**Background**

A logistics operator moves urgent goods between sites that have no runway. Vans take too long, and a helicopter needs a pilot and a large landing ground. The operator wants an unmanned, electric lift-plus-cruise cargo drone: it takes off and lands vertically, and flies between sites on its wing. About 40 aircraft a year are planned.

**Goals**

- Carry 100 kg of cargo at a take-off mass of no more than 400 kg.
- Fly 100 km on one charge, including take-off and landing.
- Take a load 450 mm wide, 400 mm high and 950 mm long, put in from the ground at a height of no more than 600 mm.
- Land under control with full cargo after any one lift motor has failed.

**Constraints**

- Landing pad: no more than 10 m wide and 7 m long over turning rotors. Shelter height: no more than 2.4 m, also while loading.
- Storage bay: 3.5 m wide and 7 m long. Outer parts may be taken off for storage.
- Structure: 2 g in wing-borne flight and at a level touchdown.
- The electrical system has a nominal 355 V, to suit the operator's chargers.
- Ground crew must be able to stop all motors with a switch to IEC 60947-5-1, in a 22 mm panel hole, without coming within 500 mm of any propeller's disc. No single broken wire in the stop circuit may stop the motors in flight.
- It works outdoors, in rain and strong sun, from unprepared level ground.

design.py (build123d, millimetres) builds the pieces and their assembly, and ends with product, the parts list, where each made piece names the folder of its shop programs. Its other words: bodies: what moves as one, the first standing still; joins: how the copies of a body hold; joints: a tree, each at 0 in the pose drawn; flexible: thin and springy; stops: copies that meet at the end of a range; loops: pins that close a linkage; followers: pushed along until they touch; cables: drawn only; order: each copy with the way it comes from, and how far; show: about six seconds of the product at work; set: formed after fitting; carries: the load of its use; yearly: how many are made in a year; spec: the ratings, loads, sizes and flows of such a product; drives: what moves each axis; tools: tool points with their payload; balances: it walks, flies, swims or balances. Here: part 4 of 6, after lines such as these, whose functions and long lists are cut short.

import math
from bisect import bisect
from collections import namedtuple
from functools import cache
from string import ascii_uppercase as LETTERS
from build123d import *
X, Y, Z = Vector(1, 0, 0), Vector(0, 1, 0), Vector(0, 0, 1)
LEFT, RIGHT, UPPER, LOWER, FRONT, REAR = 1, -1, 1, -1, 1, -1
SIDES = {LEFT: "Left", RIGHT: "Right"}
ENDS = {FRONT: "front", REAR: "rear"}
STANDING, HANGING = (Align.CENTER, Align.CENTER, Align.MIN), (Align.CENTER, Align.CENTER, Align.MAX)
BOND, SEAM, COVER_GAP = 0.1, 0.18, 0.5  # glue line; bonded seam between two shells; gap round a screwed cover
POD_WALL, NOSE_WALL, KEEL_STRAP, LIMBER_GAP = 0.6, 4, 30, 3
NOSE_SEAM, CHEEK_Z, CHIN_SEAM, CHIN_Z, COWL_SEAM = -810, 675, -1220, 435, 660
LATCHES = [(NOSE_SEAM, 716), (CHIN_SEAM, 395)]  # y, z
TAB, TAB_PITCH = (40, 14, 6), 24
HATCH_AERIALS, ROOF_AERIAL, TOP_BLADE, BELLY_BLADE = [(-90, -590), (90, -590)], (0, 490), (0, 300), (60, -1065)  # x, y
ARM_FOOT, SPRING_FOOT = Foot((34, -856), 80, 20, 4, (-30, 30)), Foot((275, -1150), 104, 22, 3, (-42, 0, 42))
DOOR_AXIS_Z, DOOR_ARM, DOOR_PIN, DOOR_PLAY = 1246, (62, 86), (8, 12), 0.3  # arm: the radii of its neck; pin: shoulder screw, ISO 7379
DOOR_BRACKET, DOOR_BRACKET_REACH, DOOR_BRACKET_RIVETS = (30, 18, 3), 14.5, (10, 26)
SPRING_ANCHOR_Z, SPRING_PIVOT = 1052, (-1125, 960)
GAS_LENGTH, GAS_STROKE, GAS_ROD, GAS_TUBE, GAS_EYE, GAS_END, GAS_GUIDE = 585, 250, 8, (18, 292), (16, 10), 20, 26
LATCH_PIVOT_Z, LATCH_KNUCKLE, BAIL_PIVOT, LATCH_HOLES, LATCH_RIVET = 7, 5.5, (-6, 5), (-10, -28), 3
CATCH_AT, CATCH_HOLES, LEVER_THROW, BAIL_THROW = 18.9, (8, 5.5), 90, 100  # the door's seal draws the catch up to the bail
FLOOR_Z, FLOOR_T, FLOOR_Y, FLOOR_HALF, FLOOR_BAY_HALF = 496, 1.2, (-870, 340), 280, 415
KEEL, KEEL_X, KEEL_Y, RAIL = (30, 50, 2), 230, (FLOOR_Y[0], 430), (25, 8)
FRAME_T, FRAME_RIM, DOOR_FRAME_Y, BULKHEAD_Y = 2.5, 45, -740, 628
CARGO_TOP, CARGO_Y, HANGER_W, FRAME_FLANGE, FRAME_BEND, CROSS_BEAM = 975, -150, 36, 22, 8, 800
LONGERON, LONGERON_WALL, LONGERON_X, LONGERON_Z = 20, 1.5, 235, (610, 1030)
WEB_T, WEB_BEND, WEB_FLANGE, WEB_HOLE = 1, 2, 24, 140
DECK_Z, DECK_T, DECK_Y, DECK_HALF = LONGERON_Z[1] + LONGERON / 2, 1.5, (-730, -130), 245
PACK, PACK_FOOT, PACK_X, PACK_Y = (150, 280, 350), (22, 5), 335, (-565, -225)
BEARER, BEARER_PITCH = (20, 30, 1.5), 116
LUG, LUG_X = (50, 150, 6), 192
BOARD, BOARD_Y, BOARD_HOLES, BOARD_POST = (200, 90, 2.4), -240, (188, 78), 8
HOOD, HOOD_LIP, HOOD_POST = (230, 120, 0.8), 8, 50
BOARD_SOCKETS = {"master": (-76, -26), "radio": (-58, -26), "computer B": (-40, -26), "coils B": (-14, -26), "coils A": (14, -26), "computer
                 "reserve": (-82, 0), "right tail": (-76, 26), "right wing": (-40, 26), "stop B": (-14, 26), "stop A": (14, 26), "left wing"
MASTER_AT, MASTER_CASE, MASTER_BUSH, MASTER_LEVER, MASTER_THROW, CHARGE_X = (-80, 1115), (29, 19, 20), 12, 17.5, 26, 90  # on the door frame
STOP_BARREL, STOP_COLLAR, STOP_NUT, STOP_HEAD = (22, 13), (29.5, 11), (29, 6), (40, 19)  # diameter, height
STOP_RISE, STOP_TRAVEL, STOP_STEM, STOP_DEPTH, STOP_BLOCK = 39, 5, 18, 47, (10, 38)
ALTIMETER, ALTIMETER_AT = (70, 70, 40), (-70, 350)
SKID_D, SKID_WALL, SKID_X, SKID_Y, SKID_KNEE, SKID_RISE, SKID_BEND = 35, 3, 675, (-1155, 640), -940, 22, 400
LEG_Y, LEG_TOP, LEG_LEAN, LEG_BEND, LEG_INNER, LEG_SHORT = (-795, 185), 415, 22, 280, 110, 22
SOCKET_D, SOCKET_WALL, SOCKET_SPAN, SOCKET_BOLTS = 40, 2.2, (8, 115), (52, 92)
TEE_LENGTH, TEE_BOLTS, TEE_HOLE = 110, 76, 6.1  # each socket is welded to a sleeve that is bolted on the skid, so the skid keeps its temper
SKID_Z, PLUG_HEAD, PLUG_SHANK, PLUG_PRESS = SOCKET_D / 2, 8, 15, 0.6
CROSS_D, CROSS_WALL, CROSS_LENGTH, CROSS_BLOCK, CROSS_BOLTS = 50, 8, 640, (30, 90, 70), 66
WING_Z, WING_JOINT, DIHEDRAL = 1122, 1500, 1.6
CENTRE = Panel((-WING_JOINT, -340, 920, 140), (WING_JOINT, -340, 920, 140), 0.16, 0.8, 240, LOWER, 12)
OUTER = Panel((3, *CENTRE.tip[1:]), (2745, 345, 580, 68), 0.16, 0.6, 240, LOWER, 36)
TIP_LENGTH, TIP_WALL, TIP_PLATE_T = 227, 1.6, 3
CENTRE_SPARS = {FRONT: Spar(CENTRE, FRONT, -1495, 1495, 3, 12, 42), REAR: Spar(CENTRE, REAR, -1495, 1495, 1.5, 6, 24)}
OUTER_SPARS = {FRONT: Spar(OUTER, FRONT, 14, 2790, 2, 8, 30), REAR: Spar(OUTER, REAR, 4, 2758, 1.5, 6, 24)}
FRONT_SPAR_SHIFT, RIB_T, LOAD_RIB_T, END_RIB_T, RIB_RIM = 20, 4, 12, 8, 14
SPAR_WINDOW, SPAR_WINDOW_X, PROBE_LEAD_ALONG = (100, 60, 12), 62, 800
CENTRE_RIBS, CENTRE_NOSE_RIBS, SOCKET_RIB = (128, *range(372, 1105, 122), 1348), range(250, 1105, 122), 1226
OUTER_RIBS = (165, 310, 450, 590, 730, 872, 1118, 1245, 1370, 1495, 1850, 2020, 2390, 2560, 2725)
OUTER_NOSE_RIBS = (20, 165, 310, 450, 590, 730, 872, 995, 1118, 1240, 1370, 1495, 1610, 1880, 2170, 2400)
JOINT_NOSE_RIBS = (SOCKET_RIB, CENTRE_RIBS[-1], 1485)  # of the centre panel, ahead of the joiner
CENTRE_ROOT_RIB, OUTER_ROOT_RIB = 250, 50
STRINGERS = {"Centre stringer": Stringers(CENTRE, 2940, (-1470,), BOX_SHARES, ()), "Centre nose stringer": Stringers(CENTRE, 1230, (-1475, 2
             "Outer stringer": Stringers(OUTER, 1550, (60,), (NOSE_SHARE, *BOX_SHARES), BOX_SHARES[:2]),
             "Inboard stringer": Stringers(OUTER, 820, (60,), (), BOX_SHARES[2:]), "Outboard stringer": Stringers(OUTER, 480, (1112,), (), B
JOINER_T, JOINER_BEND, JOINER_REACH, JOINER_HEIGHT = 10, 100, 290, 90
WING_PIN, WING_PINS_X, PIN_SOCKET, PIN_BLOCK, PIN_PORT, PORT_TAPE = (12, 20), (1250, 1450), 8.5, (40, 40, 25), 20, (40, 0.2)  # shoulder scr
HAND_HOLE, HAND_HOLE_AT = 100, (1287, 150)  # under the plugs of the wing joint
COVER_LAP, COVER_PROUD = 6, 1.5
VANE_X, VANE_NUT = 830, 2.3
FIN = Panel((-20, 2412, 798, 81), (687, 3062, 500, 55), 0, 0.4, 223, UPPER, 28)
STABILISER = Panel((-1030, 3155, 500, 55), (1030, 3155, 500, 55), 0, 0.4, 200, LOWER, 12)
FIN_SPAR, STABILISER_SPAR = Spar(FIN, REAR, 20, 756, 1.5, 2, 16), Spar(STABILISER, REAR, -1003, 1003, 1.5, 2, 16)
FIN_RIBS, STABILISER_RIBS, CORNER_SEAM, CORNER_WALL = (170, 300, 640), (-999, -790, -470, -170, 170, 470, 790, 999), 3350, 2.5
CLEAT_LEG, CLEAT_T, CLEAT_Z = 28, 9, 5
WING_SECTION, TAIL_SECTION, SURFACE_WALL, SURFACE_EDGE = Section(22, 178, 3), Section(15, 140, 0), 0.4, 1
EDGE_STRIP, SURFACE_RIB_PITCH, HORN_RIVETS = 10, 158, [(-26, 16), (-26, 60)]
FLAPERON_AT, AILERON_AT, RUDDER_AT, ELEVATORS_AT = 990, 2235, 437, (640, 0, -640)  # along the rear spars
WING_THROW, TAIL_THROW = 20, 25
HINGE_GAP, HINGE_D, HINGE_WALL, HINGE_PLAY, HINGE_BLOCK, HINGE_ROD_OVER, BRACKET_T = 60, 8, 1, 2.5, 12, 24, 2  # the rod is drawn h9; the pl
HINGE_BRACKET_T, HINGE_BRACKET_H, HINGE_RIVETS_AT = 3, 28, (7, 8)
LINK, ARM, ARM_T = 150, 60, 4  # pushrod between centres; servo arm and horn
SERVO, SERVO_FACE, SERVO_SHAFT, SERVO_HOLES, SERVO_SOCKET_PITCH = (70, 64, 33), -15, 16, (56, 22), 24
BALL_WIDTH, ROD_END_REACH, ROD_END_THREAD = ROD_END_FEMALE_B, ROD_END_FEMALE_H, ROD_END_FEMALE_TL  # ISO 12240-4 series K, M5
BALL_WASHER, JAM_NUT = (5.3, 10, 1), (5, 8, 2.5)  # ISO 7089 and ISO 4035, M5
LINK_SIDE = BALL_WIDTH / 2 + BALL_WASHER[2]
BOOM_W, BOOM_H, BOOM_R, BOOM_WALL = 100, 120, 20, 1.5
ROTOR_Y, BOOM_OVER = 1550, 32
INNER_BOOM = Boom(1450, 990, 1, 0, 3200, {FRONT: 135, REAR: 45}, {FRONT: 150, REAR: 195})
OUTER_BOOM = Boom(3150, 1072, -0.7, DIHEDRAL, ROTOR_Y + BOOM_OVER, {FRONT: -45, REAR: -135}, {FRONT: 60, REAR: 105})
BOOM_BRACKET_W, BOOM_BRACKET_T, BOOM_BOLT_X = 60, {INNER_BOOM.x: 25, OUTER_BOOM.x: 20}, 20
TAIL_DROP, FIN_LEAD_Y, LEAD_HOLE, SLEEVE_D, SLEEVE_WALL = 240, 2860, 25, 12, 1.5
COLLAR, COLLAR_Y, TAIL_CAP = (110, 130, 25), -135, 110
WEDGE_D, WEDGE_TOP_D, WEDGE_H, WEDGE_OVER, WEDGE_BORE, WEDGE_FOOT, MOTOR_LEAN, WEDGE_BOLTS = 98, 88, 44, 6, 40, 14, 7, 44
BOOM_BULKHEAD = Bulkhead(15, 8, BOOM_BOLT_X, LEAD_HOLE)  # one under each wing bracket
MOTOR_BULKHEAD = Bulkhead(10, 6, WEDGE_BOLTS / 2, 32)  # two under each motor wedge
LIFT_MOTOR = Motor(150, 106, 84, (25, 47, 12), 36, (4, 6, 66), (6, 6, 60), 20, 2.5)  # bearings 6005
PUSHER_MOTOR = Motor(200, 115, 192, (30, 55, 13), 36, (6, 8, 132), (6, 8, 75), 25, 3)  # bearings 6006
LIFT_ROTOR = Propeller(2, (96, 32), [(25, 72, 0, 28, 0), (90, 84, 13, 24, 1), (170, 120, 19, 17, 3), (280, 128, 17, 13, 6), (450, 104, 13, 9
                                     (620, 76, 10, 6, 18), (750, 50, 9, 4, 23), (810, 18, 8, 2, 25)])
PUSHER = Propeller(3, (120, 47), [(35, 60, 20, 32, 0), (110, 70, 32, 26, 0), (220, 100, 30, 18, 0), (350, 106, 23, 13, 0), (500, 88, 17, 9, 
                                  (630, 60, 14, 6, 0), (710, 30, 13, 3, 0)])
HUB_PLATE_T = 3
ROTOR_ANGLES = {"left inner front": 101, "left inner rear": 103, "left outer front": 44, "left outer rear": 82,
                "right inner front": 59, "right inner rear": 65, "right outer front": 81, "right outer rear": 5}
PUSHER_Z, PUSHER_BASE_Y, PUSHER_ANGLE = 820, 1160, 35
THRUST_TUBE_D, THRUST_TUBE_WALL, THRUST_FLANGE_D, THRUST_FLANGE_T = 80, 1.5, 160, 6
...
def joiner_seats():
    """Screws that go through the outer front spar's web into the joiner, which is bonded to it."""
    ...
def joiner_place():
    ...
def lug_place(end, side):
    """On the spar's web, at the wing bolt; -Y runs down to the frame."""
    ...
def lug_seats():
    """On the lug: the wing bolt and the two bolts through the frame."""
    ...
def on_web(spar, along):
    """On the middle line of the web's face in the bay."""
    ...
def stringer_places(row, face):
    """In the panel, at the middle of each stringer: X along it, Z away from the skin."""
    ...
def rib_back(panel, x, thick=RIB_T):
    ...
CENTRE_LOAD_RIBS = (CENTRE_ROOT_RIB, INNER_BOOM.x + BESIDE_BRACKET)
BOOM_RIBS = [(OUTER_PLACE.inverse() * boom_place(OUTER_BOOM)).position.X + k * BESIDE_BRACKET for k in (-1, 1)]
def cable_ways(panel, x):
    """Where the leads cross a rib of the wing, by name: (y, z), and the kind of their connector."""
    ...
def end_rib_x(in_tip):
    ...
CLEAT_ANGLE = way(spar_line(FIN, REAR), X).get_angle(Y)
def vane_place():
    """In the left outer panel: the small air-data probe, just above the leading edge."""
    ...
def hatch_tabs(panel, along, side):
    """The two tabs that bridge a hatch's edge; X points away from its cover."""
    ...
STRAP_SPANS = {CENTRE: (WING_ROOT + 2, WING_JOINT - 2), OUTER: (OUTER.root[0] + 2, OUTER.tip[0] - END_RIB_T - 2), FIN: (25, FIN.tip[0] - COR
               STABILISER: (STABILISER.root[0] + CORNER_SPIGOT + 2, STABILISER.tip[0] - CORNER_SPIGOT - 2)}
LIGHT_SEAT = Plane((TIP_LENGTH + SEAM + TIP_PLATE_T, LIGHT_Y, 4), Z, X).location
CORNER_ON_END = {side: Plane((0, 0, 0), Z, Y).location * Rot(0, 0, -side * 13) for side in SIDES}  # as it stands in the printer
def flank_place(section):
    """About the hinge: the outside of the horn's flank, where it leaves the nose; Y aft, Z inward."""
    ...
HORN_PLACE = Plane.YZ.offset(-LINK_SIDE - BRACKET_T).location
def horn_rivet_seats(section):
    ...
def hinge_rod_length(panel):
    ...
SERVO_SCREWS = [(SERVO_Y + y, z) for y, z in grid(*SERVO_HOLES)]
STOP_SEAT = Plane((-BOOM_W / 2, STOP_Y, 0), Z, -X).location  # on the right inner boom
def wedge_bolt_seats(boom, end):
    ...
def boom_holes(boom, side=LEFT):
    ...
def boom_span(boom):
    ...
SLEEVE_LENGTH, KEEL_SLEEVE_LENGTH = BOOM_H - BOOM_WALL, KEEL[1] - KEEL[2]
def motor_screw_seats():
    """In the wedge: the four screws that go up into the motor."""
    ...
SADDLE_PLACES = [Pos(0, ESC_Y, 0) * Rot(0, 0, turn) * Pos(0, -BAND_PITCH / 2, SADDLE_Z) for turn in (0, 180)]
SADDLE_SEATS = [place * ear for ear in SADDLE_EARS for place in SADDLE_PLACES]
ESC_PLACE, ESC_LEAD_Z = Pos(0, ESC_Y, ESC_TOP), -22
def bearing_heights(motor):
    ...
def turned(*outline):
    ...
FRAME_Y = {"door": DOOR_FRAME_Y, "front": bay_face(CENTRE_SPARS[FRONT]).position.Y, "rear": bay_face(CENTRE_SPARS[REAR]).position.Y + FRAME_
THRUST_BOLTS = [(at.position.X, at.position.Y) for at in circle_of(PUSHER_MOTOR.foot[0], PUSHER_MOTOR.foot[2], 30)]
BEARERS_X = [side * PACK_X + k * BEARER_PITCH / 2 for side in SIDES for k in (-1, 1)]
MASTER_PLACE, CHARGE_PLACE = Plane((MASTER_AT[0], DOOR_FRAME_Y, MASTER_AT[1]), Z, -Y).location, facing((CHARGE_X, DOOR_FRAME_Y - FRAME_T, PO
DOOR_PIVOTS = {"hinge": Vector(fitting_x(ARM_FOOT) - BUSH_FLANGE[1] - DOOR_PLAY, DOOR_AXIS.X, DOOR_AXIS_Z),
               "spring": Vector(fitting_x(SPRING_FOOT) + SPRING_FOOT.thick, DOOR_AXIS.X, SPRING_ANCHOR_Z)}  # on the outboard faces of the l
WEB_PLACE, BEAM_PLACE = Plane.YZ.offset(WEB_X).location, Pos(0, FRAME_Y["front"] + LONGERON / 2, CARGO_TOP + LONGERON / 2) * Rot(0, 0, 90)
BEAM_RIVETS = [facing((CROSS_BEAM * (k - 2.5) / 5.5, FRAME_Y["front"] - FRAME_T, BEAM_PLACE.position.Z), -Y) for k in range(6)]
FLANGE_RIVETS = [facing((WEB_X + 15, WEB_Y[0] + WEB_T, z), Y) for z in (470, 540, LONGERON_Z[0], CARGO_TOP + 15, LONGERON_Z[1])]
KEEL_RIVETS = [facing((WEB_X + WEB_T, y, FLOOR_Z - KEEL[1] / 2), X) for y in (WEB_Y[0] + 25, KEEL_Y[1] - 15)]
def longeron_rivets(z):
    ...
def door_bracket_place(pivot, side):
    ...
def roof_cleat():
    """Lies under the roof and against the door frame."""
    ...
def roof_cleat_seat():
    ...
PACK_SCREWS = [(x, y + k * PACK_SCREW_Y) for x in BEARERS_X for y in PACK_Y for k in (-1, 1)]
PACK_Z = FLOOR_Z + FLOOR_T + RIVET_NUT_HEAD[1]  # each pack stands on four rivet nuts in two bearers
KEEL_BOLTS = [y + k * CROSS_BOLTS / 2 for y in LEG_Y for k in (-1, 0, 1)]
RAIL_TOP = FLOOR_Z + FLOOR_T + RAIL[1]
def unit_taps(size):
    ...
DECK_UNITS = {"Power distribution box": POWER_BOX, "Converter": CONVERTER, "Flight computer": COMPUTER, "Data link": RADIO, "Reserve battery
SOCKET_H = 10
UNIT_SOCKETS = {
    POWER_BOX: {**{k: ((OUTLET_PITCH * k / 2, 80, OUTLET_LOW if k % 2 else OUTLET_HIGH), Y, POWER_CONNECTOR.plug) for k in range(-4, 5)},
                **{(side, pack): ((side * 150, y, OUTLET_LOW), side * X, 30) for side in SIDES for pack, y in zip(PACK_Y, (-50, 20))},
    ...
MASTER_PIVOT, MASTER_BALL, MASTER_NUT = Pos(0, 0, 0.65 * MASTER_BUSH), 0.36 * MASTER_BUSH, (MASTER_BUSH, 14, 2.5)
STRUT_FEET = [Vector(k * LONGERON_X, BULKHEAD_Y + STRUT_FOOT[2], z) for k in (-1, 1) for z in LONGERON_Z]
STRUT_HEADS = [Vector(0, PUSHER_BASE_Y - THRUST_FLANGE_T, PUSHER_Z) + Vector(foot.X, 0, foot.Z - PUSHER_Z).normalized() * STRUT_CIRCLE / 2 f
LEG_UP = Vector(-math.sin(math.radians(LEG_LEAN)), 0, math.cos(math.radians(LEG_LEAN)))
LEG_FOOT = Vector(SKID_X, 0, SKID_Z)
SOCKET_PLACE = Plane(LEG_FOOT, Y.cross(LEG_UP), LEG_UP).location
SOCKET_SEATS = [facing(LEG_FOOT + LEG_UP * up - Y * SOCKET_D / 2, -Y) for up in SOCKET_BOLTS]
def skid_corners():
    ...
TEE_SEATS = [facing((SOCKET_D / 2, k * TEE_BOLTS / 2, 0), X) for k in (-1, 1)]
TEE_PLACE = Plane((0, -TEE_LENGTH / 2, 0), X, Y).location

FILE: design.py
def make_edge_trim():
    """Lines a cable window of the centre front spar."""
    (width, height, radius), web = SPAR_WINDOW, CENTRE_SPARS[FRONT].thick
    with BuildPart() as part:
        for grow, top, depth, mode in ((1.5, 1.5, 1.5, Mode.ADD), (0, 0, web, Mode.ADD), (1.5, -web, 1.5, Mode.ADD), (-2, 1.5, web + 3, Mode.SUBTRACT)):
            with BuildSketch(Plane.XY.offset(top)):
                RectangleRounded(width + 2 * grow, height + 2 * grow, radius + grow)
            extrude(amount=-depth, mode=mode)
    return part.part


RIVET_NUT_THREAD = Bore(Z * -RIVET_NUT[1], Z, 6, 8)


def make_rivet_nut():
    """As set, with its bulge under the bearer's wall."""
    (d, length), (head, height), grip = RIVET_NUT, RIVET_NUT_HEAD, FLOOR_T + BEARER[2]
    start = RIVET_NUT_THREAD.depth - length
    return turned((3, -length), (d / 2, -length), (d / 2, -grip - 2), (d / 2 + 1, -grip - 1), (d / 2 + 1, -grip), (d / 2, -grip), (d / 2, 0), (head / 2, 0), (head / 2, height),
                  (3.5, height), (3.5, start), (3, start))


def make_standoff():
    return tube(4.2, 0.6, BOARD_POST)


HOOD_POST_THREAD = Bore(Z * HOOD_POST, -Z, 3, 9)


def make_hood_post():
    with BuildPart() as part:
        with BuildSketch():
            RegularPolygon(5.5 / 2, 6, major_radius=False)
        extrude(amount=HOOD_POST)
        Cylinder(1.5, 6, align=HANGING)
        drill([HOOD_POST_THREAD])
    return part.part


PUSHROD_LENGTH = LINK - 2 * (ROD_END_REACH - ROD_END_THREAD + 1)


def make_pushrod():
    return turned((0, -PUSHROD_LENGTH), (2.5, -PUSHROD_LENGTH), (2.5, 0), (0, 0))


# ======== Assembly: where each copy lies, what holds it, and how it gets there

PLACES, BODIES, JOINS, JOINTS, LOOPS, DRIVES, FOLLOWERS = {}, {"airframe": []}, [], [], [], [], []
SCREW_NAMES = {"ISO4762": "Cap screw", "ISO7380": "Button screw", "ISO10642": "Sunk screw"}
SCREWS = {}


def xyz(vector):
    return [round(v, 5) + 0.0 for v in vector]


def copy_of(piece, place, body="airframe", **joins):
    """Places a copy, joins it to others (glue=[...], weld=[...]), and gives its name."""
    PLACES.setdefault(piece, []).append(place)
    name = f"{piece}-{len(PLACES[piece])}"
    BODIES.setdefault(body, []).append(name)
    JOINS.extend([name, other, kind] for kind, others in joins.items() for other in others)
    return name

def put(names, direction=None, travel=0):
    step = {"put": [names] if isinstance(names, str) else names}
    return {**step, "from": xyz(direction), "travel": travel} if travel else step


def led_in(names, *moves):
    """A step round corners; the moves lead from the seat out into the open."""
    return {"put": names, "path": [xyz(move) for move in moves]}


def group(name, steps, direction, travel):
    return [{"group": name, "steps": steps}, put("@" + name, direction, travel)]


def each(piece, places, travel, body="airframe", **joins):
    """Steps that bring copies in along their own Z; those that come the same way share a step."""
    steps = {}
    for place in places:
        step = steps.setdefault(tuple(round(v, 3) + 0.0 for v in way(place)), put([], way(place), travel))
        step["put"].append(copy_of(piece, place, body, **joins))
    return list(steps.values())


def screws(d, length, seats, body="airframe", standard="ISO4762", room=2):
    """A screw that has no lock nut has a locking patch on its thread."""
    piece = f"{SCREW_NAMES[standard]} M{d}x{length}"
    SCREWS[piece] = (standard, d, length)
    return each(piece, seats, length + room, body)


def bolts(d, length, seats, grip, body="airframe", room=2):
    nuts = [seat * Pos(0, 0, -grip) * Rot(180, 0, 0) for seat in seats]
    return screws(d, length, seats, body) + each(f"Lock nut M{d}", nuts, length - grip + room, body)


def boom_screws(d, seats, sleeved=False):
    """Up through a boom. Washer and sleeve ride in on the screw, and the washer bears on the wall and on the end of the sleeve, if there is one."""
    steps = []
    for seat in seats:
        loose = [copy_of(f"Large washer M{d}", seat)]
        if sleeved:
            loose.append(copy_of("Crush sleeve", seat * Pos(0, 0, -SLEEVE_LENGTH)))
        screw = put(screws(d, 140, [seat * Pos(0, 0, LARGE_WASHERS[d][2])])[0]["put"])
        steps += group(f"{loose[-1].lower()} on its screw", [screw, *(put(name, -way(seat), 150) for name in loose)], way(seat), 150)
    return steps


def hinge(name, on, place, axis, **more):
    JOINTS.append({"name": name, "type": "hinge", "on": on, "moves": name, "at": xyz(place.position), "axis": xyz(way(place, axis)), **more})


def fit_motor(kind, motor, place, angle, body, rating):
    """A motor as it is bought, on its joint."""
    turning = place * Rot(0, 0, angle)
    fixed = [copy_of(f"{kind} motor {part}", place) for part in ("carrier", "core", "winding")]
    fixed += [copy_of(f"{kind} motor bearing", place * Pos(0, 0, z)) for z in bearing_heights(motor)]
    moving = [copy_of(f"{kind} motor {part}", turning, body) for part in ("bell", "magnets", "shaft")]
    hinge(body, "airframe", place, Z)
    DRIVES.append({"joint": body, "by": [fixed[1], moving[1]], **rating, "brake": False})
    return fixed + moving


def fit_propeller(piece, plate, sizes, motor, place, body, screw):
    hub = place * Pos(0, 0, motor.height)
    top = hub * Pos(0, 0, sizes.hub[1])
    seats = [top * Pos(0, 0, HUB_PLATE_T) * at for at in circle_of(motor.hub[0], motor.hub[2])]
    return each(piece, [hub], 60, body) + each(plate, [top], 20, body) + screws(motor.hub[1], screw, seats, body)


def surface_place(panel, along, side):
    return sided(PANEL_PLACES[panel] * hinge_place(panel, along), side)


def fit_hatch(cover, panel, along, side):
    """The tabs are screwed to the skin, and the cover to the tabs."""
    tabs = [sided(PANEL_PLACES[panel] * tab, side) for tab in hatch_tabs(panel, along, side)]
    outer, inner = (screws(4, 8, [tab * Pos(k * side * TAB_PITCH / 2, 0, z) for tab in tabs], standard="ISO7380") for k, z in ((1, 0), (-1, COVER_PROUD)))
    held = []
    for tab in tabs:
        past_arm = way(tab, Y) * math.copysign(18, -way(tab, Y).Y)
        held.append(led_in([copy_of("Seam tab", tab * Pos(0, 0, -panel.wall - TAB[2] - 1.5 * BOND))], -way(tab), past_arm, way(tab, X) * -side * 28, way(tab) * ARM))
    place = sided(PANEL_PLACES[panel], side) * Pos({STABILISER: along, CENTRE: (side - 1) * HAND_HOLE_AT[0]}.get(panel, 0), 0, 0)
    return held + outer + [put(copy_of(cover, place), way(place) * panel.linkage, ARM)] + inner


def fit_surfaces(panel, side, names):
    """The control surfaces of a panel: the steps before its skins go on, the servo brackets that the skins are bonded to, and the steps afterwards."""
    length, alongs = SURFACES[panel]
    kind, piece, throw = {OUTER: ("Wing", "Aileron", WING_THROW), FIN: ("Tail", "Rudder", TAIL_THROW), STABILISER: ("Tail", "Elevator", TAIL_THROW)}[panel]
    section, fitting, hanging, rigging, brackets = WING_SECTION if panel == OUTER else TAIL_SECTION, [], [], [], []
    for along, name in zip(alongs, names):
        place, servo, rod = surface_place(panel, along, side), f"{name} servo", f"{name} pushrod"
        across = lambda x: place * Plane.YZ.offset(x).location
        aft, down, span = way(place, Y), -way(place), way(place, X)
        hinge(name, "airframe", place, X, range=[-throw, throw])
        hinge(servo, "airframe", place * Pos(0, -LINK, 0), X, range=[-throw, throw])
        hinge(rod, servo, place * Pos(0, -LINK, -ARM), X)  # both ends of a pushrod are ball joints
        LOOPS.append({"between": [rod, name], "at": xyz(point(place, 0, 0, -ARM)), "axis": xyz(span)})

        own = piece if panel == STABILISER else name.capitalize()
        brackets.append(copy_of(f"{own} servo bracket", across(SERVO_FACE)))
        unit = [copy_of("Servo case", place), copy_of("Servo arm", place, servo)]
        DRIVES.append({"joint": servo, "by": unit, "rated": 10, "peak": 20, "speed": 100, "brake": False})
        fixings = screws(3, 8, [place * facing((SERVO_FACE + BRACKET_T, y, z), X) for y, z in SERVO_SCREWS])
        fitting.append(put([copy_of("Hinge bracket", place * at) for at in hinge_bracket_places(panel, along)], aft, 40))
        fitting += group(servo, [put(brackets[-1]), put(unit, down, 80)] + fixings, down, 100)
        for rivet, seats in rivet_seats(panel, along).items():
            fitting += each(rivet, [place * seat for seat in seats], 12)
        rigging += fit_hatch(f"{own} servo cover", panel, along, side)

        surface = copy_of(piece, place * flank_place(section), name)
        backing = copy_of(f"{kind} hinge block", place * HORN_PLACE * Pos(0, 0, -HINGE_BLOCK), name, glue=[surface])
        steps = [put(surface), put(copy_of(f"{piece} edge strip", place, name, glue=[surface]), span, length + 10), put(backing, span, length / 2 + 40)]
        for k in (-1, 1):
            ribs = [copy_of(f"{kind} surface rib", across(k * x - RIB_T / 2), name, glue=[surface]) for x in range(SURFACE_RIB_PITCH, length // 2 - 50, SURFACE_RIB_PITCH)]
            block = copy_of(f"{kind} hinge block", across((k * (length - HINGE_BLOCK) - HINGE_BLOCK) / 2), name, glue=[surface])
            steps += [put(ribs, span * k, length / 2), put(block, span * k, 20)] + each("Hinge bush", [place * facing(X * k * length / 2, X * k)], 15, name, press=[block])
        steps.append(put(copy_of(f"{kind} horn", place * HORN_PLACE, name, glue=[surface]), down, 30))
        steps += each("Blind rivet", [place * seat for seat in horn_rivet_seats(section)], 12, name)
        hanging += group(name, steps, aft, 100)
        if panel != STABILISER or along == alongs[-1]:
            middle = surface_place(panel, 0, side) if panel == STABILISER else place
            inward = -1 if along == FLAPERON_AT else 1
            outward = way(sided(PANEL_PLACES[panel] * spar_line(panel, REAR), side), X) * side
            pin = copy_of(f"{piece} hinge rod", middle * Plane.YZ.location)
            seat = (hinge_rod_length(panel) - HINGE_ROD_OVER) / 2 + HINGE_PLAY + HINGE_BRACKET_T
            hanging.append(put(pin, outward * inward, hinge_rod_length(panel) + 10))
            hanging += each("Push-on clip", [middle * facing(X * k * seat, X * k) for k in (-1, 1)], 10, clamp=[pin])

        pushrod = copy_of("Pushrod", place * facing((0, (PUSHROD_LENGTH - LINK) / 2, -ARM), Y), rod)
        steps, pins = [put(pushrod)], []
        for y, out, body, thick in ((0, Y, name, BRACKET_T), (-LINK, -Y, servo, ARM_T)):
            eye = place * Plane((0, y, -ARM), Z, out).location
            steps += each("Thin nut M5", [eye * Pos(0, 0, -ROD_END_REACH - JAM_NUT[2])], 15, rod)
            steps.append(put([copy_of("Rod end", eye, rod), copy_of("Rod end ball", eye, body)], way(eye), 15))
            pins += bolts(5, 20, [place * facing((BALL_WIDTH / 2, y, -ARM), X)], BALL_WIDTH / 2 + LINK_SIDE + thick, body)
            rigging += each("Washer M5", [place * facing((-LINK_SIDE, y, -ARM), X)], 10, body)
        rigging += group(rod, steps, span, 30) + pins
    return fitting + hanging, brackets, rigging


def rib_place(panel, x, side=LEFT, thick=RIB_T):
    return sided(PANEL_PLACES[panel], side) * Plane.YZ.offset(side * x - thick / 2).location


def fit_skins(panel, side, pieces, strap, frame):
    """A panel's two skins, and the steps that close it with each. A skin gets its stringers on the bench, and the second one the strap of the leading edge."""
    place, skins, closings = sided(PANEL_PLACES[panel], side), [], []
    for face, piece in pieces.items():
        skins.append(copy_of(piece, place, glue=frame + skins))
        inside = [copy_of(name, sided(PANEL_PLACES[panel] * at, side), glue=skins[-1:]) for name, row in STRINGERS.items() if row.panel == panel for at in stringer_places(row, face)]
        if len(skins) == 2:
            shifts = [0] + [-sum(STRAP_SPANS[CENTRE])] * (panel == CENTRE)
            inside += [copy_of(strap, sided(PANEL_PLACES[panel] * Pos(x, 0, 0) * nose_line(panel), side), glue=skins) for x in shifts]
        steps = [put(skins[-1]), put(inside, way(place) * -face, 120)]
        if (panel, face, side) == (OUTER, UPPER, LEFT):
            probe = OUTER_PLACE * vane_place()
            steps += each("Wing probe", [probe], 30) + each("Thin nut M8", [probe * Pos(0, 0, -VANE_NUT) * Rot(180, 0, 0)], 14)
        closings.append(group(piece.lower(), steps, way(place) * face, 120) if inside else [put(skins[-1], way(place) * face, 120)])
    return skins, closings


def build_pod():
    floor = copy_of("Floor", Pos(0, 0, FLOOR_Z))
    keels = [copy_of("Keel beam", Pos(side * KEEL_X, 0, FLOOR_Z - KEEL[1] / 2), glue=[floor]) for side in SIDES]
    bearers = [copy_of("Pack bearer", Pos(x, 0, FLOOR_Z - BEARER[1] / 2), glue=[floor]) for x in BEARERS_X]
    steps = [put(floor), put(keels + bearers, -Z, 60)] + each("Rivet nut", [Pos(x, y, FLOOR_Z + FLOOR_T) for x, y in PACK_SCREWS], 20)
    for side, keel in zip(SIDES, keels):
        steps.append(put([copy_of("Keel sleeve", Pos(side * KEEL_X, y, FLOOR_Z - KEEL[1]), glue=[keel]) for y in KEEL_BOLTS], -Z, KEEL[1] + 10))
    steps += each("Cargo rail", [Pos(side * KEEL_X, 0, FLOOR_Z + FLOOR_T) for side in SIDES], 60, glue=[floor])  # bonded, so that a lashing can't lift it between its bolts
    frames = {}
    for name, direction, travel in (("door", -Y, 200), ("front", Y, 520), ("rear", Y, 120)):
        frames[name] = copy_of(f"{name.title()} frame", Plane.XZ.offset(-FRAME_Y[name]).location, glue=[floor, *keels] + bearers * (name != "rear"))
        steps.append(put(frames[name], direction, travel))
    upper = [copy_of("Upper longeron", Pos(side * LONGERON_X, 0, LONGERON_Z[1]), glue=frames.values()) for side in SIDES]
    lower = [copy_of("Lower longeron", Pos(side * LONGERON_X, 0, LONGERON_Z[0]), glue=[frames["rear"]]) for side in SIDES]
    frames["motor"] = copy_of("Motor frame", Plane.XZ.offset(-BULKHEAD_Y).location, glue=upper + lower)
    steps += [put(upper, Y, 1200), put(lower, Y, 50), put(frames["motor"], Y, 50)]
    steps += [put(copy_of("Cross beam", BEAM_PLACE, glue=[frames["front"]]), Y, 50)] + each("Beam rivet", BEAM_RIVETS, 12)
    for k, (side, hand) in enumerate(SIDES.items()):
        steps += each(f"{hand} side web", [sided(WEB_PLACE, side)], 250, glue=[upper[k], lower[k], keels[k], frames["rear"], frames["motor"]])
        for rivet, seats in (("Blind rivet", longeron_rivets(LONGERON_Z[0]) + longeron_rivets(LONGERON_Z[1])), ("Keel rivet", KEEL_RIVETS), ("Flange rivet", FLANGE_RIVETS)):
            steps += each(rivet, [sided(seat, side) for seat in seats], 12)
    steps += fit_door_frame()

    steps.append(put([copy_of("Cross block", Pos(side * KEEL_X, y, FLOOR_Z - KEEL[1])) for side in SIDES for y in LEG_Y], -Z, 60))
    steps += screws(8, 80, [Pos(side * KEEL_X, y, RAIL_TOP) for side in SIDES for y in KEEL_BOLTS if y not in LEG_Y], standard="ISO10642")
    steps += each("Carry-through tube", [Pos(0, y, LEG_TOP) * Plane.YZ.location for y in LEG_Y], CROSS_LENGTH)

    root = PUSHER_PLACE * Pos(0, 0, BULKHEAD_Y - PUSHER_BASE_Y)
    thrust_tube = copy_of("Thrust tube", root * Pos(0, 0, THRUST_FLANGE_T))
    flange = copy_of("Rear thrust flange", PUSHER_PLACE * Pos(0, 0, -THRUST_FLANGE_T), weld=[thrust_tube])  # TIG fillets
    mount = [put(thrust_tube), put(copy_of("Front thrust flange", root, weld=[thrust_tube]), -Y, 20), put(flange, Y, 20)]
    for foot, head in zip(STRUT_FEET, STRUT_HEADS):
        across = (head - foot).cross(Y)
        strut = copy_of("Strut", Plane(foot, across, across.cross(head - foot)).location, weld=[flange])
        mount += [put(strut, -Y, 20), put(copy_of("Strut foot", Plane(foot, X, -Y).location, weld=[strut]), -Y, 20)]
    steps += group("pusher mount", mount, Y, 50)
    for k, web in ((-1, 0), (1, WEB_T)):  # each outer bolt passes through the side web's flange too
        steps += bolts(5, 16, [facing(foot + X * k * math.copysign(STRUT_BOLTS / 2, foot.X), Y) for foot in STRUT_FEET], STRUT_FOOT[2] + FRAME_T + web)
    for x, y in THRUST_BOLTS:
        steps += bolts(8, 20, [root * Pos(x, y, THRUST_FLANGE_T)], THRUST_FLANGE_T + FRAME_T)
    steps.append(put(fit_motor("Pusher", PUSHER_MOTOR, PUSHER_PLACE, PUSHER_ANGLE, "pusher", {"rated": 65, "peak": 110, "speed": 16800}), Y, 50))
    for x, y in THRUST_BOLTS:
        steps += screws(8, 16, [PUSHER_PLACE * Pos(x, y, -THRUST_FLANGE_T) * Rot(180, 0, 0)])

    steps += group("avionics", build_avionics(upper), Z, 350) + fit_service_panel()
    steps += each("Altimeter", [ALTIMETER_PLACE], 30)
    steps += screws(4, 10, [ALTIMETER_PLACE * Pos(bore.at - Z * FRAME_T) * Rot(180, 0, 0) for bore in unit_taps(ALTIMETER)])

    shells = [copy_of(f"{hand} pod side", Location(), glue=frames.values()) for hand in SIDES.values()]
    for shell, (side, hand) in zip(shells, SIDES.items()):
        flank = [put(shell), put(copy_of(f"{hand} door seal", Location(), glue=[shell]), -side * X, 600)]
        if side == LEFT:
            flank.append(put(copy_of("Keel strap", Location(), glue=shells), Z, 50))
        steps += group(f"{hand.lower()} flank", flank, side * X, 600)
    steps += fit_aerial("Blade aerial", crown_place(*BELLY_BLADE, LOWER) * Pos(0, 0, BOND / 2))
    controller = Pos(PUSHER_ESC_AT)
    hung = [put(copy_of("Pusher controller", controller * Rot(0, 0, 90))), put(copy_of("Pylon", controller, glue=shells), Z, 30)]
    return steps + group("pusher controller", hung + screws(5, 12, [controller * Pos(x, y, 5) for x, y in grid(*PYLON_SCREWS)]), -Z, 100)


ALTIMETER_PLACE = Plane((ALTIMETER_AT[0], DOOR_FRAME_Y, ALTIMETER_AT[1]), X, Y).location
STOP_PLACE = sided(boom_place(INNER_BOOM), RIGHT) * STOP_SEAT
BOARD_PLACE = Pos(0, BOARD_Y, DECK_Z + BOARD_POST)


def unit_place(unit):
    return Pos(*unit.at, DECK_Z + DECK_T)


def build_avionics(longerons):
    deck = copy_of("Avionics deck", Pos(0, 0, DECK_Z), glue=longerons)
    steps = [put(deck), put([copy_of("Standoff", Pos(x, BOARD_Y + y, DECK_Z), press=[deck]) for x, y in grid(*BOARD_HOLES)], -Z, 15)]
    posts = [BOARD_PLACE * Pos(x, y, BOARD[2]) for x, y in grid(*BOARD_HOLES)]
    steps += each("Supply board", [BOARD_PLACE], 20) + each("Hood post", posts, 10) + each("Board hood", [BOARD_PLACE * Pos(0, 0, BOARD[2] + HOOD_POST)], 20)
    steps += screws(3, 8, [post * Pos(0, 0, HOOD_POST + HOOD[2]) for post in posts])
    for piece, unit in DECK_UNITS.items():
        steps += each(piece, [unit_place(unit)], 150)
        steps += screws(4, 8, [unit_place(unit) * Pos(bore.at - Z * DECK_T) * Rot(180, 0, 0) for bore in unit_taps(unit.size)])
    return steps


def fit_stop_switch():
    """Its nut and its contacts go in through the boom's open end."""
    name, outward, aft = "stop button", way(STOP_PLACE), way(STOP_PLACE, Y)
    JOINTS.append({"name": name, "type": "slide", "on": "airframe", "moves": name, "at": xyz(point(STOP_PLACE, z=STOP_COLLAR[1])), "axis": xyz(-outward), "range": [0, STOP_TRAVEL]})
    nut = copy_of("Stop switch nut", STOP_PLACE * Pos(0, 0, -BOOM_WALL) * Rot(180, 0, 0))
    return [put([copy_of("Stop switch", STOP_PLACE), copy_of("Stop button", STOP_PLACE, name)], outward, 30), led_in([nut], outward * -20, aft * 120),
            led_in([copy_of("Stop contacts", STOP_PLACE)], outward * -10, aft * 120)]


def fit_door_frame():
    """The door's brackets and the roof's cleats."""
    brackets = [door_bracket_place(pivot, side) for pivot in DOOR_PIVOTS for side in SIDES]
    steps = [put([copy_of("Door bracket", place) for place in brackets], -Y, 40)] + each("Door rivet", [place * seat for place in brackets for seat in DOOR_BRACKET_SEATS], 14)
    steps.append(put([copy_of("Roof cleat", sided(roof_cleat().place, side)) for side in SIDES], -Y, 40))
    return steps + screws(4, 10, [sided(roof_cleat_seat(), side) for side in SIDES])


def fit_service_panel():
    """The master switch and the charge inlet, behind the door."""
    name, lever = "master switch", MASTER_PLACE * MASTER_PIVOT * Rot(0, -MASTER_THROW / 2, 0)
    hinge(name, "airframe", MASTER_PLACE * MASTER_PIVOT, Y, range=[0, MASTER_THROW])
    steps = [led_in([copy_of("Master switch", MASTER_PLACE), copy_of("Master switch lever", lever, name)], Y * (MASTER_BUSH + 1), way(lever) * -30),
             led_in([copy_of("Master switch nut", MASTER_PLACE * Pos(0, 0, FRAME_T))], Y * -MASTER_BUSH, way(lever) * 30)]
    return steps + each("Charge inlet", [CHARGE_PLACE], 20) + each("Charge inlet nut", [CHARGE_PLACE * Pos(0, 0, -FRAME_T) * Rot(180, 0, 0)], 20)


def fit_aerial(piece, place, wall=POD_WALL, body="airframe"):
    return each(piece, [place * Pos(0, 0, BOND / 2)], 30, body) + each("Thin nut M12", [place * Pos(0, 0, -wall - 2 * BOND) * Rot(180, 0, 0)], 16, body)


def build_skid(side):
    skid = copy_of("Skid", Pos(side * SKID_X, 0, SKID_Z))
    stations = [Pos(0, y, 0) * Rot(0, 0, 90 - 90 * side) for y in LEG_Y]
    steps = [put(skid)]
    for end, place in zip(ENDS.values(), stations):
        middle = place * Pos(LEG_FOOT)
        sleeve = copy_of("Skid sleeve", middle * TEE_PLACE)
        tee = [put(sleeve)] + each("Skid socket", [place * SOCKET_PLACE], 40, weld=[sleeve])  # TIG fillet
        steps += group(f"{SIDES[side].lower()} {end} tee", tee, Y, SKID_Y[1] - middle.position.Y + TEE_LENGTH) + bolts(6, 50, [middle * seat for seat in TEE_SEATS], SOCKET_D)
    tail, knee, toe = (Vector(side * SKID_X, 0, SKID_Z) + corner for corner in skid_corners())
    steps += each("Skid plug", [facing(end, end - knee) for end in (tail, toe)], 20, press=[skid])
    steps.append(put([copy_of(f"{end.title()} leg", place) for end, place in zip(ENDS.values(), stations)], way(stations[0], LEG_UP), 120))
    steps += bolts(8, 55, [Pos(0, y, 0) * sided(seat, side) for y in LEG_Y for seat in SOCKET_SEATS], SOCKET_D)
    pins = screws(8, 120, [Pos(side * KEEL_X, y, FLOOR_Z + FLOOR_T) for y in LEG_Y])[0]["put"]
    return group(f"{SIDES[side].lower()} skid", steps, side * X, 400) + [led_in(pins, Z * 140, Y * -1200)]


def connector_place(lane, side):
    (y, z), _ = cable_ways(CENTRE, SOCKET_RIB)[lane]
    return Plane((side * (SOCKET_RIB + RIB_T / 2), y, WING_Z + z), Z, side * X).location


def build_centre_wing():
    spars = {end: copy_of(f"Centre {ENDS[end]} spar", spar_place(spar)) for end, spar in CENTRE_SPARS.items()}
    kinds = [("Centre rib", x, RIB_T) for x in CENTRE_RIBS] + [("Socket rib", SOCKET_RIB, RIB_T)] + [("Centre load rib", x, LOAD_RIB_T) for x in CENTRE_LOAD_RIBS]
    ribs = {side: [copy_of(piece, rib_place(CENTRE, x, side, thick), glue=spars.values()) for piece, x, thick in kinds] for side in SIDES}
    frame = [*ribs[LEFT], *ribs[RIGHT], copy_of("Centre rib", rib_place(CENTRE, 0), glue=spars.values())]
    noses = [copy_of("Centre nose rib", rib_place(CENTRE, x, side), glue=[spars[FRONT]]) for side in SIDES for x in CENTRE_NOSE_RIBS]
    steps = [put(spars[FRONT]), put(frame, Y, 30), put(spars[REAR], Y, 30), put(noses, -Y, 60)]
    steps += each("Grommet", [on_web(CENTRE_SPARS[REAR], PUSHER_LANE)], 10, snap=[spars[REAR]])
    steps += each("Edge trim", [on_web(CENTRE_SPARS[FRONT], side * SPAR_WINDOW_X) for side in SIDES], 10, snap=[spars[FRONT]])
    for end, spar in CENTRE_SPARS.items():
        lugs = [lug_place(end, side) for side in SIDES]
        steps += each("Wing lug", lugs, 30) + bolts(12, 30, [lug * lug_seats()[0][0] for lug in lugs], LUG[2] + spar.thick, room=spar.flange)
    for side in SIDES:
        brackets = [copy_of(f"Inner {ENDS[end]} boom bracket", sided(boom_bracket(INNER_BOOM, end).place, side), glue=[spars[end], ribs[side][-1]]) for end in ENDS]
        steps += [put(brackets, -Z, 120), put(copy_of("Pin block", sided(pin_block().place, side), glue=[spars[FRONT]]), -Z, 120)]
        steps += bolts(8, 40, [sided(seat, side) for seat in web_bolt_seats(INNER_BOOM, REAR)], BOOM_BRACKET_T[INNER_BOOM.x] + CENTRE_SPARS[REAR].thick)
        steps += each("Wing spigot", [sided(SPIGOT_PLACE, side)], SPIGOT_LENGTH, glue=brackets[1:])
        for lane, (_, kind) in cable_ways(CENTRE, SOCKET_RIB).items():
            if (lane, side) != (STOP_LANES[0], LEFT):
                piece, place = "Power connector" if kind == POWER_CONNECTOR else "Signal connector", connector_place(lane, side)
                steps += each(piece, [place], 20) + each(f"{piece} nut", [place * Pos(0, 0, -RIB_T) * Rot(180, 0, 0)], 20)
    skins, (lower, upper) = fit_skins(CENTRE, LEFT, {LOWER: "Centre lower skin", UPPER: "Centre upper skin"}, "Centre nose strap", [*spars.values(), *frame, *noses])
    ahead = [copy_of("Joint nose rib", rib_place(CENTRE, x, side), glue=skins) for side in SIDES for x in JOINT_NOSE_RIBS]
    steps = group("centre wing", steps + lower + [put(ahead, Z, 150)] + upper, Z, 400)
    for end in ENDS:
        heads, nuts = bolts(8, 20, [lug_place(end, side) * seat for side in SIDES for seat in lug_seats()[1]], LUG[2] + FRAME_T, room=2 * FRAME_FLANGE)
        steps += [led_in(heads["put"], Y * end * 60, Z * -250, Y * -1700), nuts]  # through the hold
    return steps


def build_outer_wing(side):
    hand, place = SIDES[side], sided(OUTER_PLACE, side)
    up, outward = way(place), way(place, X) * side
    spars = {end: copy_of(f"{hand} outer {ENDS[end]} spar", sided(spar_place(spar), side)) for end, spar in OUTER_SPARS.items()}
    ribs = [copy_of(f"Outer rib {k}", rib_place(OUTER, x, side), glue=spars.values()) for k, x in zip(LETTERS, OUTER_RIBS)]
    ribs.append(copy_of("Outer root rib", rib_place(OUTER, OUTER_ROOT_RIB, side, LOAD_RIB_T), glue=spars.values()))
    noses = [copy_of(f"Outer nose rib {k}", rib_place(OUTER, x, side), glue=[spars[FRONT]]) for k, x in zip(LETTERS, OUTER_NOSE_RIBS) if x > JOINER_REACH]
    steps, blocks = [put(spars[FRONT]), put(ribs, Y, 30), put(spars[REAR], Y, 30), put(noses, -Y, 60)], []
    steps.append(put(copy_of(f"{hand} front joiner", sided(joiner_place(), side), glue=[spars[FRONT]]), -Y, 60))
    steps += screws(8, 12, [sided(seat, side) for seat in joiner_seats()])
    steps.append(put(copy_of(f"{hand} spigot block", sided(spigot_block().place, side), glue=[spars[REAR]]), -up, 100))
    steps += bolts(6, 40, [sided(seat * Pos(0, 0, -SPIGOT_GRIP) * Rot(180, 0, 0), side) for seat in spigot_block_seats()], SPIGOT_GRIP)
    for end, spar in OUTER_SPARS.items():
        blocks.append(copy_of(f"{hand} outer {ENDS[end]} boom bracket", sided(boom_bracket(OUTER_BOOM, end).place, side), glue=[spars[end]]))
        steps += [put(blocks[-1], -up, 100)] + bolts(8, 35, [sided(seat, side) for seat in web_bolt_seats(OUTER_BOOM, end)], BOOM_BRACKET_T[OUTER_BOOM.x] + spar.thick)
    beside = [copy_of(f"Boom rib {k}", rib_place(OUTER, x, side, LOAD_RIB_T), glue=[*spars.values(), *blocks]) for k, x in zip(LETTERS, BOOM_RIBS)]
    steps.append(put(beside, up, 120))
    if side == LEFT:
        steps += each("Spar grommet", [on_web(OUTER_SPARS[FRONT], PROBE_LEAD_ALONG)], 10, snap=[spars[FRONT]])
    hanging, brackets, rigging = fit_surfaces(OUTER, side, [f"{hand.lower()} flaperon", f"{hand.lower()} aileron"])
    pieces = {LOWER: f"{hand} outer lower skin", UPPER: f"{hand} outer upper skin"}
    skins, (lower, upper) = fit_skins(OUTER, side, pieces, f"{hand} outer nose strap", [*spars.values(), *ribs, *beside, *noses, *brackets])
    ahead = [copy_of(f"Outer nose rib {k}", rib_place(OUTER, x, side), glue=skins) for k, x in zip(LETTERS, OUTER_NOSE_RIBS) if x < JOINER_REACH]
    end_rib = copy_of("End rib", rib_place(OUTER, end_rib_x(False), side, END_RIB_T), glue=skins)
    tip_rib = copy_of("Tip rib", rib_place(OUTER, end_rib_x(True), side, END_RIB_T), glue=[end_rib])
    steps += hanging + lower + [put([*ahead, end_rib], up, 150)] + upper + [put(tip_rib, outward, 20)] + rigging
    tip, halves = sided(TIP_PLACE, side), []
    for name, skin, direction in zip(("lower", "upper"), skins, (-up, up)):
        halves.append(copy_of(f"{hand} {name} wing tip", tip, glue=[skin, tip_rib, *halves]))
        steps.append(put(halves[-1], direction, 60))
    plate = copy_of("Tip plate", tip * Plane.YZ.offset(side * (LIGHT_SEAT.position.X - TIP_PLATE_T / 2) - TIP_PLATE_T / 2).location, glue=halves)
    steps += [put(plate, outward, 20)] + each(f"{hand} position light", [sided(TIP_PLACE * LIGHT_SEAT, side)], 30, glue=[plate])  # bedded in silicone
    steps = group(f"{hand.lower()} outer wing", steps, side * X, 400)
    steps += each("Wing pin", [sided(seat, side) for seat in PIN_SEATS], 350) + screws(6, 20, [sided(SPIGOT_SCREW, side)], room=40)
    tapes = [CENTRE_PLACE * Pos(side * x, 0, 0) * nose_line(CENTRE) for x in WING_PINS_X]
    return steps + each("Port tape", tapes, 30, glue=["Centre upper skin-1", "Centre lower skin-1"])


def lift_stations(boom, side):
    """Each lift motor of a boom: end, name, place of its foot, and the angle at which its rotor is parked."""
    for end in ENDS:
        name = f"{SIDES[side].lower()} {'inner' if boom is INNER_BOOM else 'outer'} {ENDS[end]}"
        yield end, f"{name} rotor", sided(wedge_place(boom, end), side) * WEDGE_TOP, ROTOR_ANGLES[name] - side * boom.lean[end]


def rotor_turns(boom, side, end):
    """1 anticlockwise from above: each rotor's torque yaws the aircraft the same way as its leaning thrust."""
    return side * end * (1 if boom is OUTER_BOOM else -1)

def build_boom(boom, side):
    kind, place = "Inner" if boom is INNER_BOOM else "Outer", sided(boom_place(boom), side)
    up, aft = way(place), way(place, Y)
    spar = copy_of(f"{SIDES[side]} inner boom" if boom is INNER_BOOM else "Outer boom", place)
    steps = [put(spar)]
    for end, mouth in zip(ENDS, boom_span(boom)):  # each bulkhead is pushed in on a gauge rod and pinned by its bolt holes while the glue is injected
        y = (boom_place(boom).inverse() * boom_bolt_seats(boom, end)[0]).position.Y
        under_motor = [("Motor bulkhead", MOTOR_BULKHEAD, -end * (ROTOR_Y + k * WEDGE_BOLTS / 2)) for k in (-1, 1)]
        for piece, bulkhead, at in [("Boom bulkhead", BOOM_BULKHEAD, y), *under_motor]:
            steps.append(put(copy_of(piece, place * Plane.XZ.offset(-at - bulkhead.thick / 2).location, glue=[spar]), aft * -end, abs(mouth - at) + 20))
    if boom is INNER_BOOM:
        steps.append(put(copy_of("Boom collar", place * Pos(0, COLLAR_Y, 0), glue=[spar]), -aft, ROTOR_Y))
        steps += fit_stop_switch() if side == RIGHT else []
        steps.append(put(copy_of("Tail cap", place * Pos(0, boom.aft, 0), glue=[spar]), aft, 40))
    steps += each("Grommet", [place * facing(bore.at, -bore.along) for bore in boom_holes(boom) if bore.d == LEAD_HOLE], 10, snap=[spar])
    for end, name, foot, angle in lift_stations(boom, side):
        at, wedge = sided(station_place(boom, end), side), sided(wedge_place(boom, end), side)
        if boom is OUTER_BOOM or end == FRONT:
            bonded = [spar]
            for half, hand in SIDES.items():
                bonded.append(copy_of(f"{hand} fairing half", at, glue=bonded))
                steps.append(put(bonded[-1], way(at, X) * half, 100))
        drive = [put(fit_motor("Lift", LIFT_MOTOR, foot, angle, name, {"rated": 40, "peak": 60, "speed": 16200})), put(copy_of("Motor wedge", wedge), -way(foot), 30)]
        steps += group(f"{name} motor", drive + screws(6, 20, [wedge * seat for seat in motor_screw_seats()]), up, 60)
        steps += boom_screws(6, [sided(seat, side) for seat in wedge_bolt_seats(boom, end)])
        saddles = [copy_of("Controller saddle", at * saddle) for saddle in SADDLE_PLACES]
        hung = [put(copy_of("Lift controller", at * ESC_PLACE)), put(saddles, up, 50)] + screws(4, 8, [at * seat for seat in SADDLE_SEATS])
        steps += group(f"{name} controller", hung, -up, 60)
        bands = [copy_of("Band clamp", at * Pos(0, where.position.Y, 0), clamp=[spar, saddle]) for where, saddle in zip(SADDLE_PLACES, saddles)]
        steps.append({"put": bands, "in_place": "opened"})
    return group(f"{SIDES[side].lower()} {kind.lower()} boom", steps, -up, 300) + screws(8, 140, [sided(seat, side) for end in ENDS for seat in boom_bolt_seats(boom, end)])


def build_tail():
    up, aft = way(TAIL_PLACE), way(TAIL_PLACE, Y)
    hoop = copy_of("Tail hoop", TAIL_PLACE)
    steps, rigged, covers, frames, fairings = [put(hoop)], [], {}, {}, {side: [] for side in SIDES}
    for panel, side in ((STABILISER, LEFT), (FIN, LEFT), (FIN, RIGHT)):
        hand, place = SIDES[side], sided(PANEL_PLACES[panel], side)
        if panel == STABILISER:
            ribs = [copy_of("Stabiliser rib", rib_place(panel, x), glue=[hoop]) for x in STABILISER_RIBS]
            spar = copy_of("Stabiliser spar", spar_place(STABILISER_SPAR), glue=ribs)
            steps += [put(ribs, aft, 40), put(spar, aft, 40)]
            names, covers[panel, side] = ["left elevator", "middle elevator", "right elevator"], {LOWER: "Stabiliser lower skin", UPPER: "Stabiliser upper skin"}
        else:
            ribs = [copy_of(f"Fin rib {k}", rib_place(panel, x, side), glue=[hoop]) for k, x in zip(LETTERS, FIN_RIBS)]
            corners = [sided(FIN_PLACE * Pos(x - RIB_T / 2, rib_back(FIN, x), CLEAT_Z) * Rot(0, 0, -CLEAT_ANGLE / 2), side) for x in FIN_RIBS]
            cleats = [copy_of("Rib cleat", corner, glue=[rib]) for corner, rib in zip(corners, ribs)]
            spar = copy_of(f"{hand} fin spar", sided(spar_place(FIN_SPAR), side), glue=cleats)
            steps += [put(ribs, aft, 40), put(cleats, aft, 40), put(spar, aft, 40)]
            steps.append(put(copy_of(f"{hand} hoop foot", sided(HOOP_FOOT_PLACE, side), glue=[hoop]), way(sided(TAIL_PLACE * facing(HOOP_BASE, -HOOP_LEG), side)), 80))
            steps.append(put(copy_of(f"{hand} spar foot", sided(spar_foot().place, side)), -aft, 60))
            steps += screws(5, 12, [sided(spar_foot_seats()[1], side)])
            names, covers[panel, side] = [f"{hand.lower()} rudder"], {UPPER: f"{hand} fin inner skin", LOWER: f"{hand} fin outer skin"}
        hanging, brackets, rigging = fit_surfaces(panel, side, names)
        steps, rigged, frames[panel, side] = steps + hanging, rigged + rigging, [spar, *ribs, *brackets]
    for side, halves in fairings.items():  # they stand in the jig until the skins lap their spigots
        for end in ENDS:
            halves.append(copy_of(f"{SIDES[side]} {ENDS[end]} tail corner", sided(TAIL_PLACE * Pos(HOOP_KNEE), side) * CORNER_ON_END[side], glue=halves))
            steps.append(put(halves[-1], aft * -end, 400))
    for (panel, side), pieces in covers.items():
        strap, beside = ("Fin nose strap", fairings[side]) if panel == FIN else ("Stabiliser nose strap", fairings[LEFT] + fairings[RIGHT])
        _, (first, second) = fit_skins(panel, side, pieces, strap, frames[panel, side] + beside)
        steps += first + second
    steps = group("tail", steps + rigged, up, 200) + boom_screws(8, [sided(seat, side) for side in SIDES for seat in HOOP_FOOT_SEATS], sleeved=True)
    steps += boom_screws(6, [sided(spar_foot_seats()[0], side) for side in SIDES], sleeved=True)
    return steps + [step for side in SIDES for step in fit_hatch("Hand hole cover", CENTRE, 0, side)]


def door_pin(at, side, body="airframe"):
    """A shoulder screw that stands outboard from a lug's face, with its nut."""
    shoulder = Plane((side * at.X, at.Y, at.Z), Z, side * X).location
    return each("Door pin", [shoulder * Pos(0, 0, DOOR_PIN[1])], 26, body) + each("Lock nut M6", [shoulder * Pos(0, 0, -DOOR_BRACKET[2]) * Rot(180, 0, 0)], 10, body)


def either_side(place, side):
    """For a piece that is its own mirror image across its XZ plane."""
    return sided(place, side) * Rot(0, 0, 90 - 90 * side)


def fit_door():
    """The door is hung while the roof is still off."""
    door, latches = "door", {f"{hand.lower()} {level} latch": (at, side) for side, hand in SIDES.items() for level, at in zip(("upper", "lower"), LATCHES)}
    released = {joint: angle for name in latches for joint, angle in ((name, LEVER_THROW), (f"{name} bail", BAIL_THROW))}
    hinge(door, "airframe", Pos(0, DOOR_AXIS.X, DOOR_AXIS_Z), -X, range=[0, DOOR_SWING], after=released, holds_by=["Gas spring tube-1", "Gas spring rod-1"])
    steps, hanging = [put(copy_of("Nose", Location(), door))] + fit_aerial("Nose probe", PROBE_PLACE, NOSE_WALL, door), []
    for side, hand in SIDES.items():
        arm = copy_of(f"{hand} door arm", sided(fitting_place(ARM_FOOT), side), door)
        bush = each("Hinge bush", [facing((side * fitting_x(ARM_FOOT), DOOR_AXIS.X, DOOR_AXIS_Z), -side * X)], 15, door, press=[arm])
        steps += group(f"{hand.lower()} door arm", [put(arm)] + bush, -Z, 60)

        spring, anchor = f"{hand.lower()} gas spring", DOOR_PIVOTS["spring"]
        pivot = Vector(anchor.X, *SPRING_PIVOT)
        place = Plane((side * (anchor.X + DOOR_PIN[1] / 2), anchor.Y, anchor.Z), pivot - anchor, X).location
        hinge(spring, "airframe", place, Z)
        JOINTS.append({"name": f"{spring} rod", "type": "slide", "on": spring, "moves": f"{spring} rod", "at": xyz(point(place, GAS_END + GAS_TUBE[1])), "axis": xyz(way(place, X))})
        LOOPS.append({"between": [f"{spring} rod", door], "at": xyz(point(place, GAS_LENGTH - SPRING_TRAVEL)), "axis": xyz(X)})
        unit = [copy_of("Gas spring tube", place, spring), copy_of("Gas spring rod", place * Pos(-SPRING_TRAVEL, 0, 0), f"{spring} rod")]
        lug = [put(copy_of(f"{hand} spring lug", sided(fitting_place(SPRING_FOOT), side), door)), put(unit, side * X, 30)] + door_pin(pivot, side, door)
        steps += group(spring, lug, Y, 500)
        for foot in (ARM_FOOT, SPRING_FOOT):
            steps += screws(5, 20, [sided(seat, side) for seat in foot_seats(foot)], door, "ISO7380") + each("Lock nut M5", [sided(nut, side) for nut in foot_nuts(foot)], 12, door)
        hanging += door_pin(DOOR_PIVOTS["hinge"], side) + door_pin(anchor, side)
    for name, (at, side) in latches.items():
        place, bail = either_side(latch_place(at), side), f"{name} bail"
        catch = copy_of("Latch catch", either_side(catch_place(at), side), door)
        steps += [put(catch, way(place), 20)] + each("Catch rivet", [sided(seat, side) for seat in catch_seats(at)], 12, door)
        unit = [copy_of("Latch base", place), copy_of("Latch lever", place, name), copy_of("Latch bail", place, bail)]
        hinge(name, "airframe", place * LEVER_PIVOT_PLACE, Z, range=[0, LEVER_THROW], holds_by=[unit[2], catch])
        hinge(bail, name, place * BAIL_PIVOT_PLACE, Z, range=[0, BAIL_THROW], after={name: LEVER_THROW}, holds_by="hand")
        FOLLOWERS.append({"joint": bail, "between": [unit[2], catch], "pushed": True})
        rivets = [copy_of("Latch rivet", sided(seat * Pos(0, 0, -LATCH_GRIPS["Latch rivet"]) * Rot(180, 0, 0), side)) for seat in latch_seats(at)]
        inside = point(place, sum(LATCH_HOLES) / 2, 0, -40)
        hanging += [led_in(unit, way(place, X) * 4, way(place) * 30), led_in(rivets, way(place) * -40, Vector(side * 150, NOSE_SEAM + 30, CHEEK_Z) - inside, Z * 700)]
    return group(door, steps, -Y, 500) + hanging


def close_pod():
    """Each tab is screwed to the shell that is there first; the next shell is then screwed to it."""
    steps = []
    for shell in ("side", "roof", "hatch", "cowl"):
        if shell == "roof":
            roof = copy_of("Roof", Location(), glue=["Door frame-1", "Motor frame-1"])
            aerials = fit_aerial("Satellite aerial", crown_place(*ROOF_AERIAL)) + fit_aerial("Blade aerial", crown_place(*TOP_BLADE))
            steps += fit_door() + group("roof", [put(roof), put(copy_of("Roof door seal", Location(), glue=[roof]), -Z, 200)] + aerials, Z, 300)
            steps += screws(4, 10, [sided(ROOF_SCREW_SEAT, side) for side in SIDES], standard="ISO7380")
            for side, hand in SIDES.items():
                steps.append(put(copy_of(f"{hand} seam strip", Location(), glue=[roof]), side * X, 100))
                steps.append({"put": [copy_of(f"{hand} root fillet", Location(), glue=[roof, "Centre upper skin-1"])], "in_place": "poured"})
        elif shell == "hatch":
            hatch = copy_of("Roof hatch", Location())
            aerials = [step for at in HATCH_AERIALS for step in fit_aerial("Satellite aerial", crown_place(*at))]
            steps += group("roof hatch", [put(hatch), put(copy_of("Hatch seal", Location(), glue=[hatch]), Z, 100)] + aerials, Z, 200)
        elif shell == "cowl":
            steps.append(put(copy_of("Cowl", Location()), Y, 700))
        for side in SIDES:
            for place, shells in TABS:
                if shell == shells[0]:
                    sealant = 0 if shells == ("roof", "cowl") else 1.5 * BOND
                    at = sided(place * Pos(0, 0, -POD_WALL - TAB[2] - tab_rise(place) - sealant), side)
                    tab, out = copy_of("Seam tab", at), {"hatch": (X * -side * TAB[0], Z * 150), "cowl": (Y * TAB[0], side * X * 400), "roof": (X * -side * TAB[0], Z * 400)}[shells[1]]
                    steps.append(led_in([tab], way(at) * -10, *out))
                if shell in shells:
                    steps += screws(4, 8, [sided(shell_seat(place, (shells.index(shell) - 0.5) * TAB_PITCH), side)], standard="ISO7380")
    return steps


def tab_rise(place):
    """How far the hollow of the wall lifts off a flat tab at its middle."""
    return max(above_pod(place, x, y) for x, y in [(0, 0), *grid(TAB[0] - 4, TAB[1] - 2)])


def fit_packs():
    """The packs go in through the nose, down the middle of the bay, and then outward. They are charged in place."""
    steps = []
    for side in SIDES:
        out_of_bay = X * -side * PACK_X, Y * -1300
        steps += [led_in([copy_of("Battery pack", Pos(side * PACK_X, y, PACK_Z))], Z * 15, *out_of_bay) for y in PACK_Y]
        steps.append(led_in(screws(6, 25, [Pos(x, y, PACK_Z + PACK_FOOT[1]) for x, y in PACK_SCREWS if x * side > 0])[0]["put"], Z * 30, *out_of_bay))
    return steps


def build_aircraft():
    steps = build_pod() + build_skid(LEFT) + build_skid(RIGHT) + fit_packs()
    steps += build_centre_wing() + build_outer_wing(LEFT) + build_outer_wing(RIGHT)
    booms = [(boom, side) for side in SIDES for boom in (INNER_BOOM, OUTER_BOOM)]
    steps += [step for boom, side in booms for step in build_boom(boom, side)] + build_tail() + close_pod()
    for boom, side in booms:
        for end, name, foot, angle in lift_stations(boom, side):
            piece = "Anticlockwise rotor" if rotor_turns(boom, side, end) > 0 else "Clockwise rotor"
            steps += fit_propeller(piece, "Rotor hub plate", LIFT_ROTOR, LIFT_MOTOR, foot * Rot(0, 0, angle), name, 45)
    return steps + fit_propeller("Pusher propeller", "Pusher hub plate", PUSHER, PUSHER_MOTOR, PUSHER_PLACE * Rot(0, 0, PUSHER_ANGLE), "pusher", 60)


# ======== Cables

def cable(d, corners, finish="black rubber", body=lambda at: "airframe"):
    """A lead along straight runs, bent at each corner to a little over three diameters."""
    corners = [Vector(c) for c in corners]
    runs = [(b - a).normalized() for a, b in zip(corners, corners[1:])]
    through = [(corners[0], runs[0])]
    for corner, before, after in zip(corners[1:], runs, runs[1:]):
        reach = max(3.2 * d * math.tan(math.radians(before.get_angle(after) / 2)), d)
        through += [(corner - before * reach, before), (corner + after * reach, after)]
    through.append((corners[-1], runs[-1]))
    return {"d": d, "finish": finish, "through": [[body(at), [round(v, 2) for v in at], xyz(run)] for at, run in through]}


def on_side(points, side):
    return [Vector(side * Vector(p).X, Vector(p).Y, Vector(p).Z) for p in points]


def socket(unit, name):
    at, out, _ = UNIT_SOCKETS[unit][name]
    return unit_place(unit).position + Vector(at) + out * SOCKET_H


UNDER_HOOD, PAST_HOOD = DECK_Z + 42, BOARD_Y + 110  # where leads turn down into the board's plugs, and where they gather for the spar's windows


def to_board(name):
    end = point(BOARD_PLACE, *BOARD_SOCKETS[name], BOARD[2])
    return [Vector(end.X, end.Y, UNDER_HOOD), end]
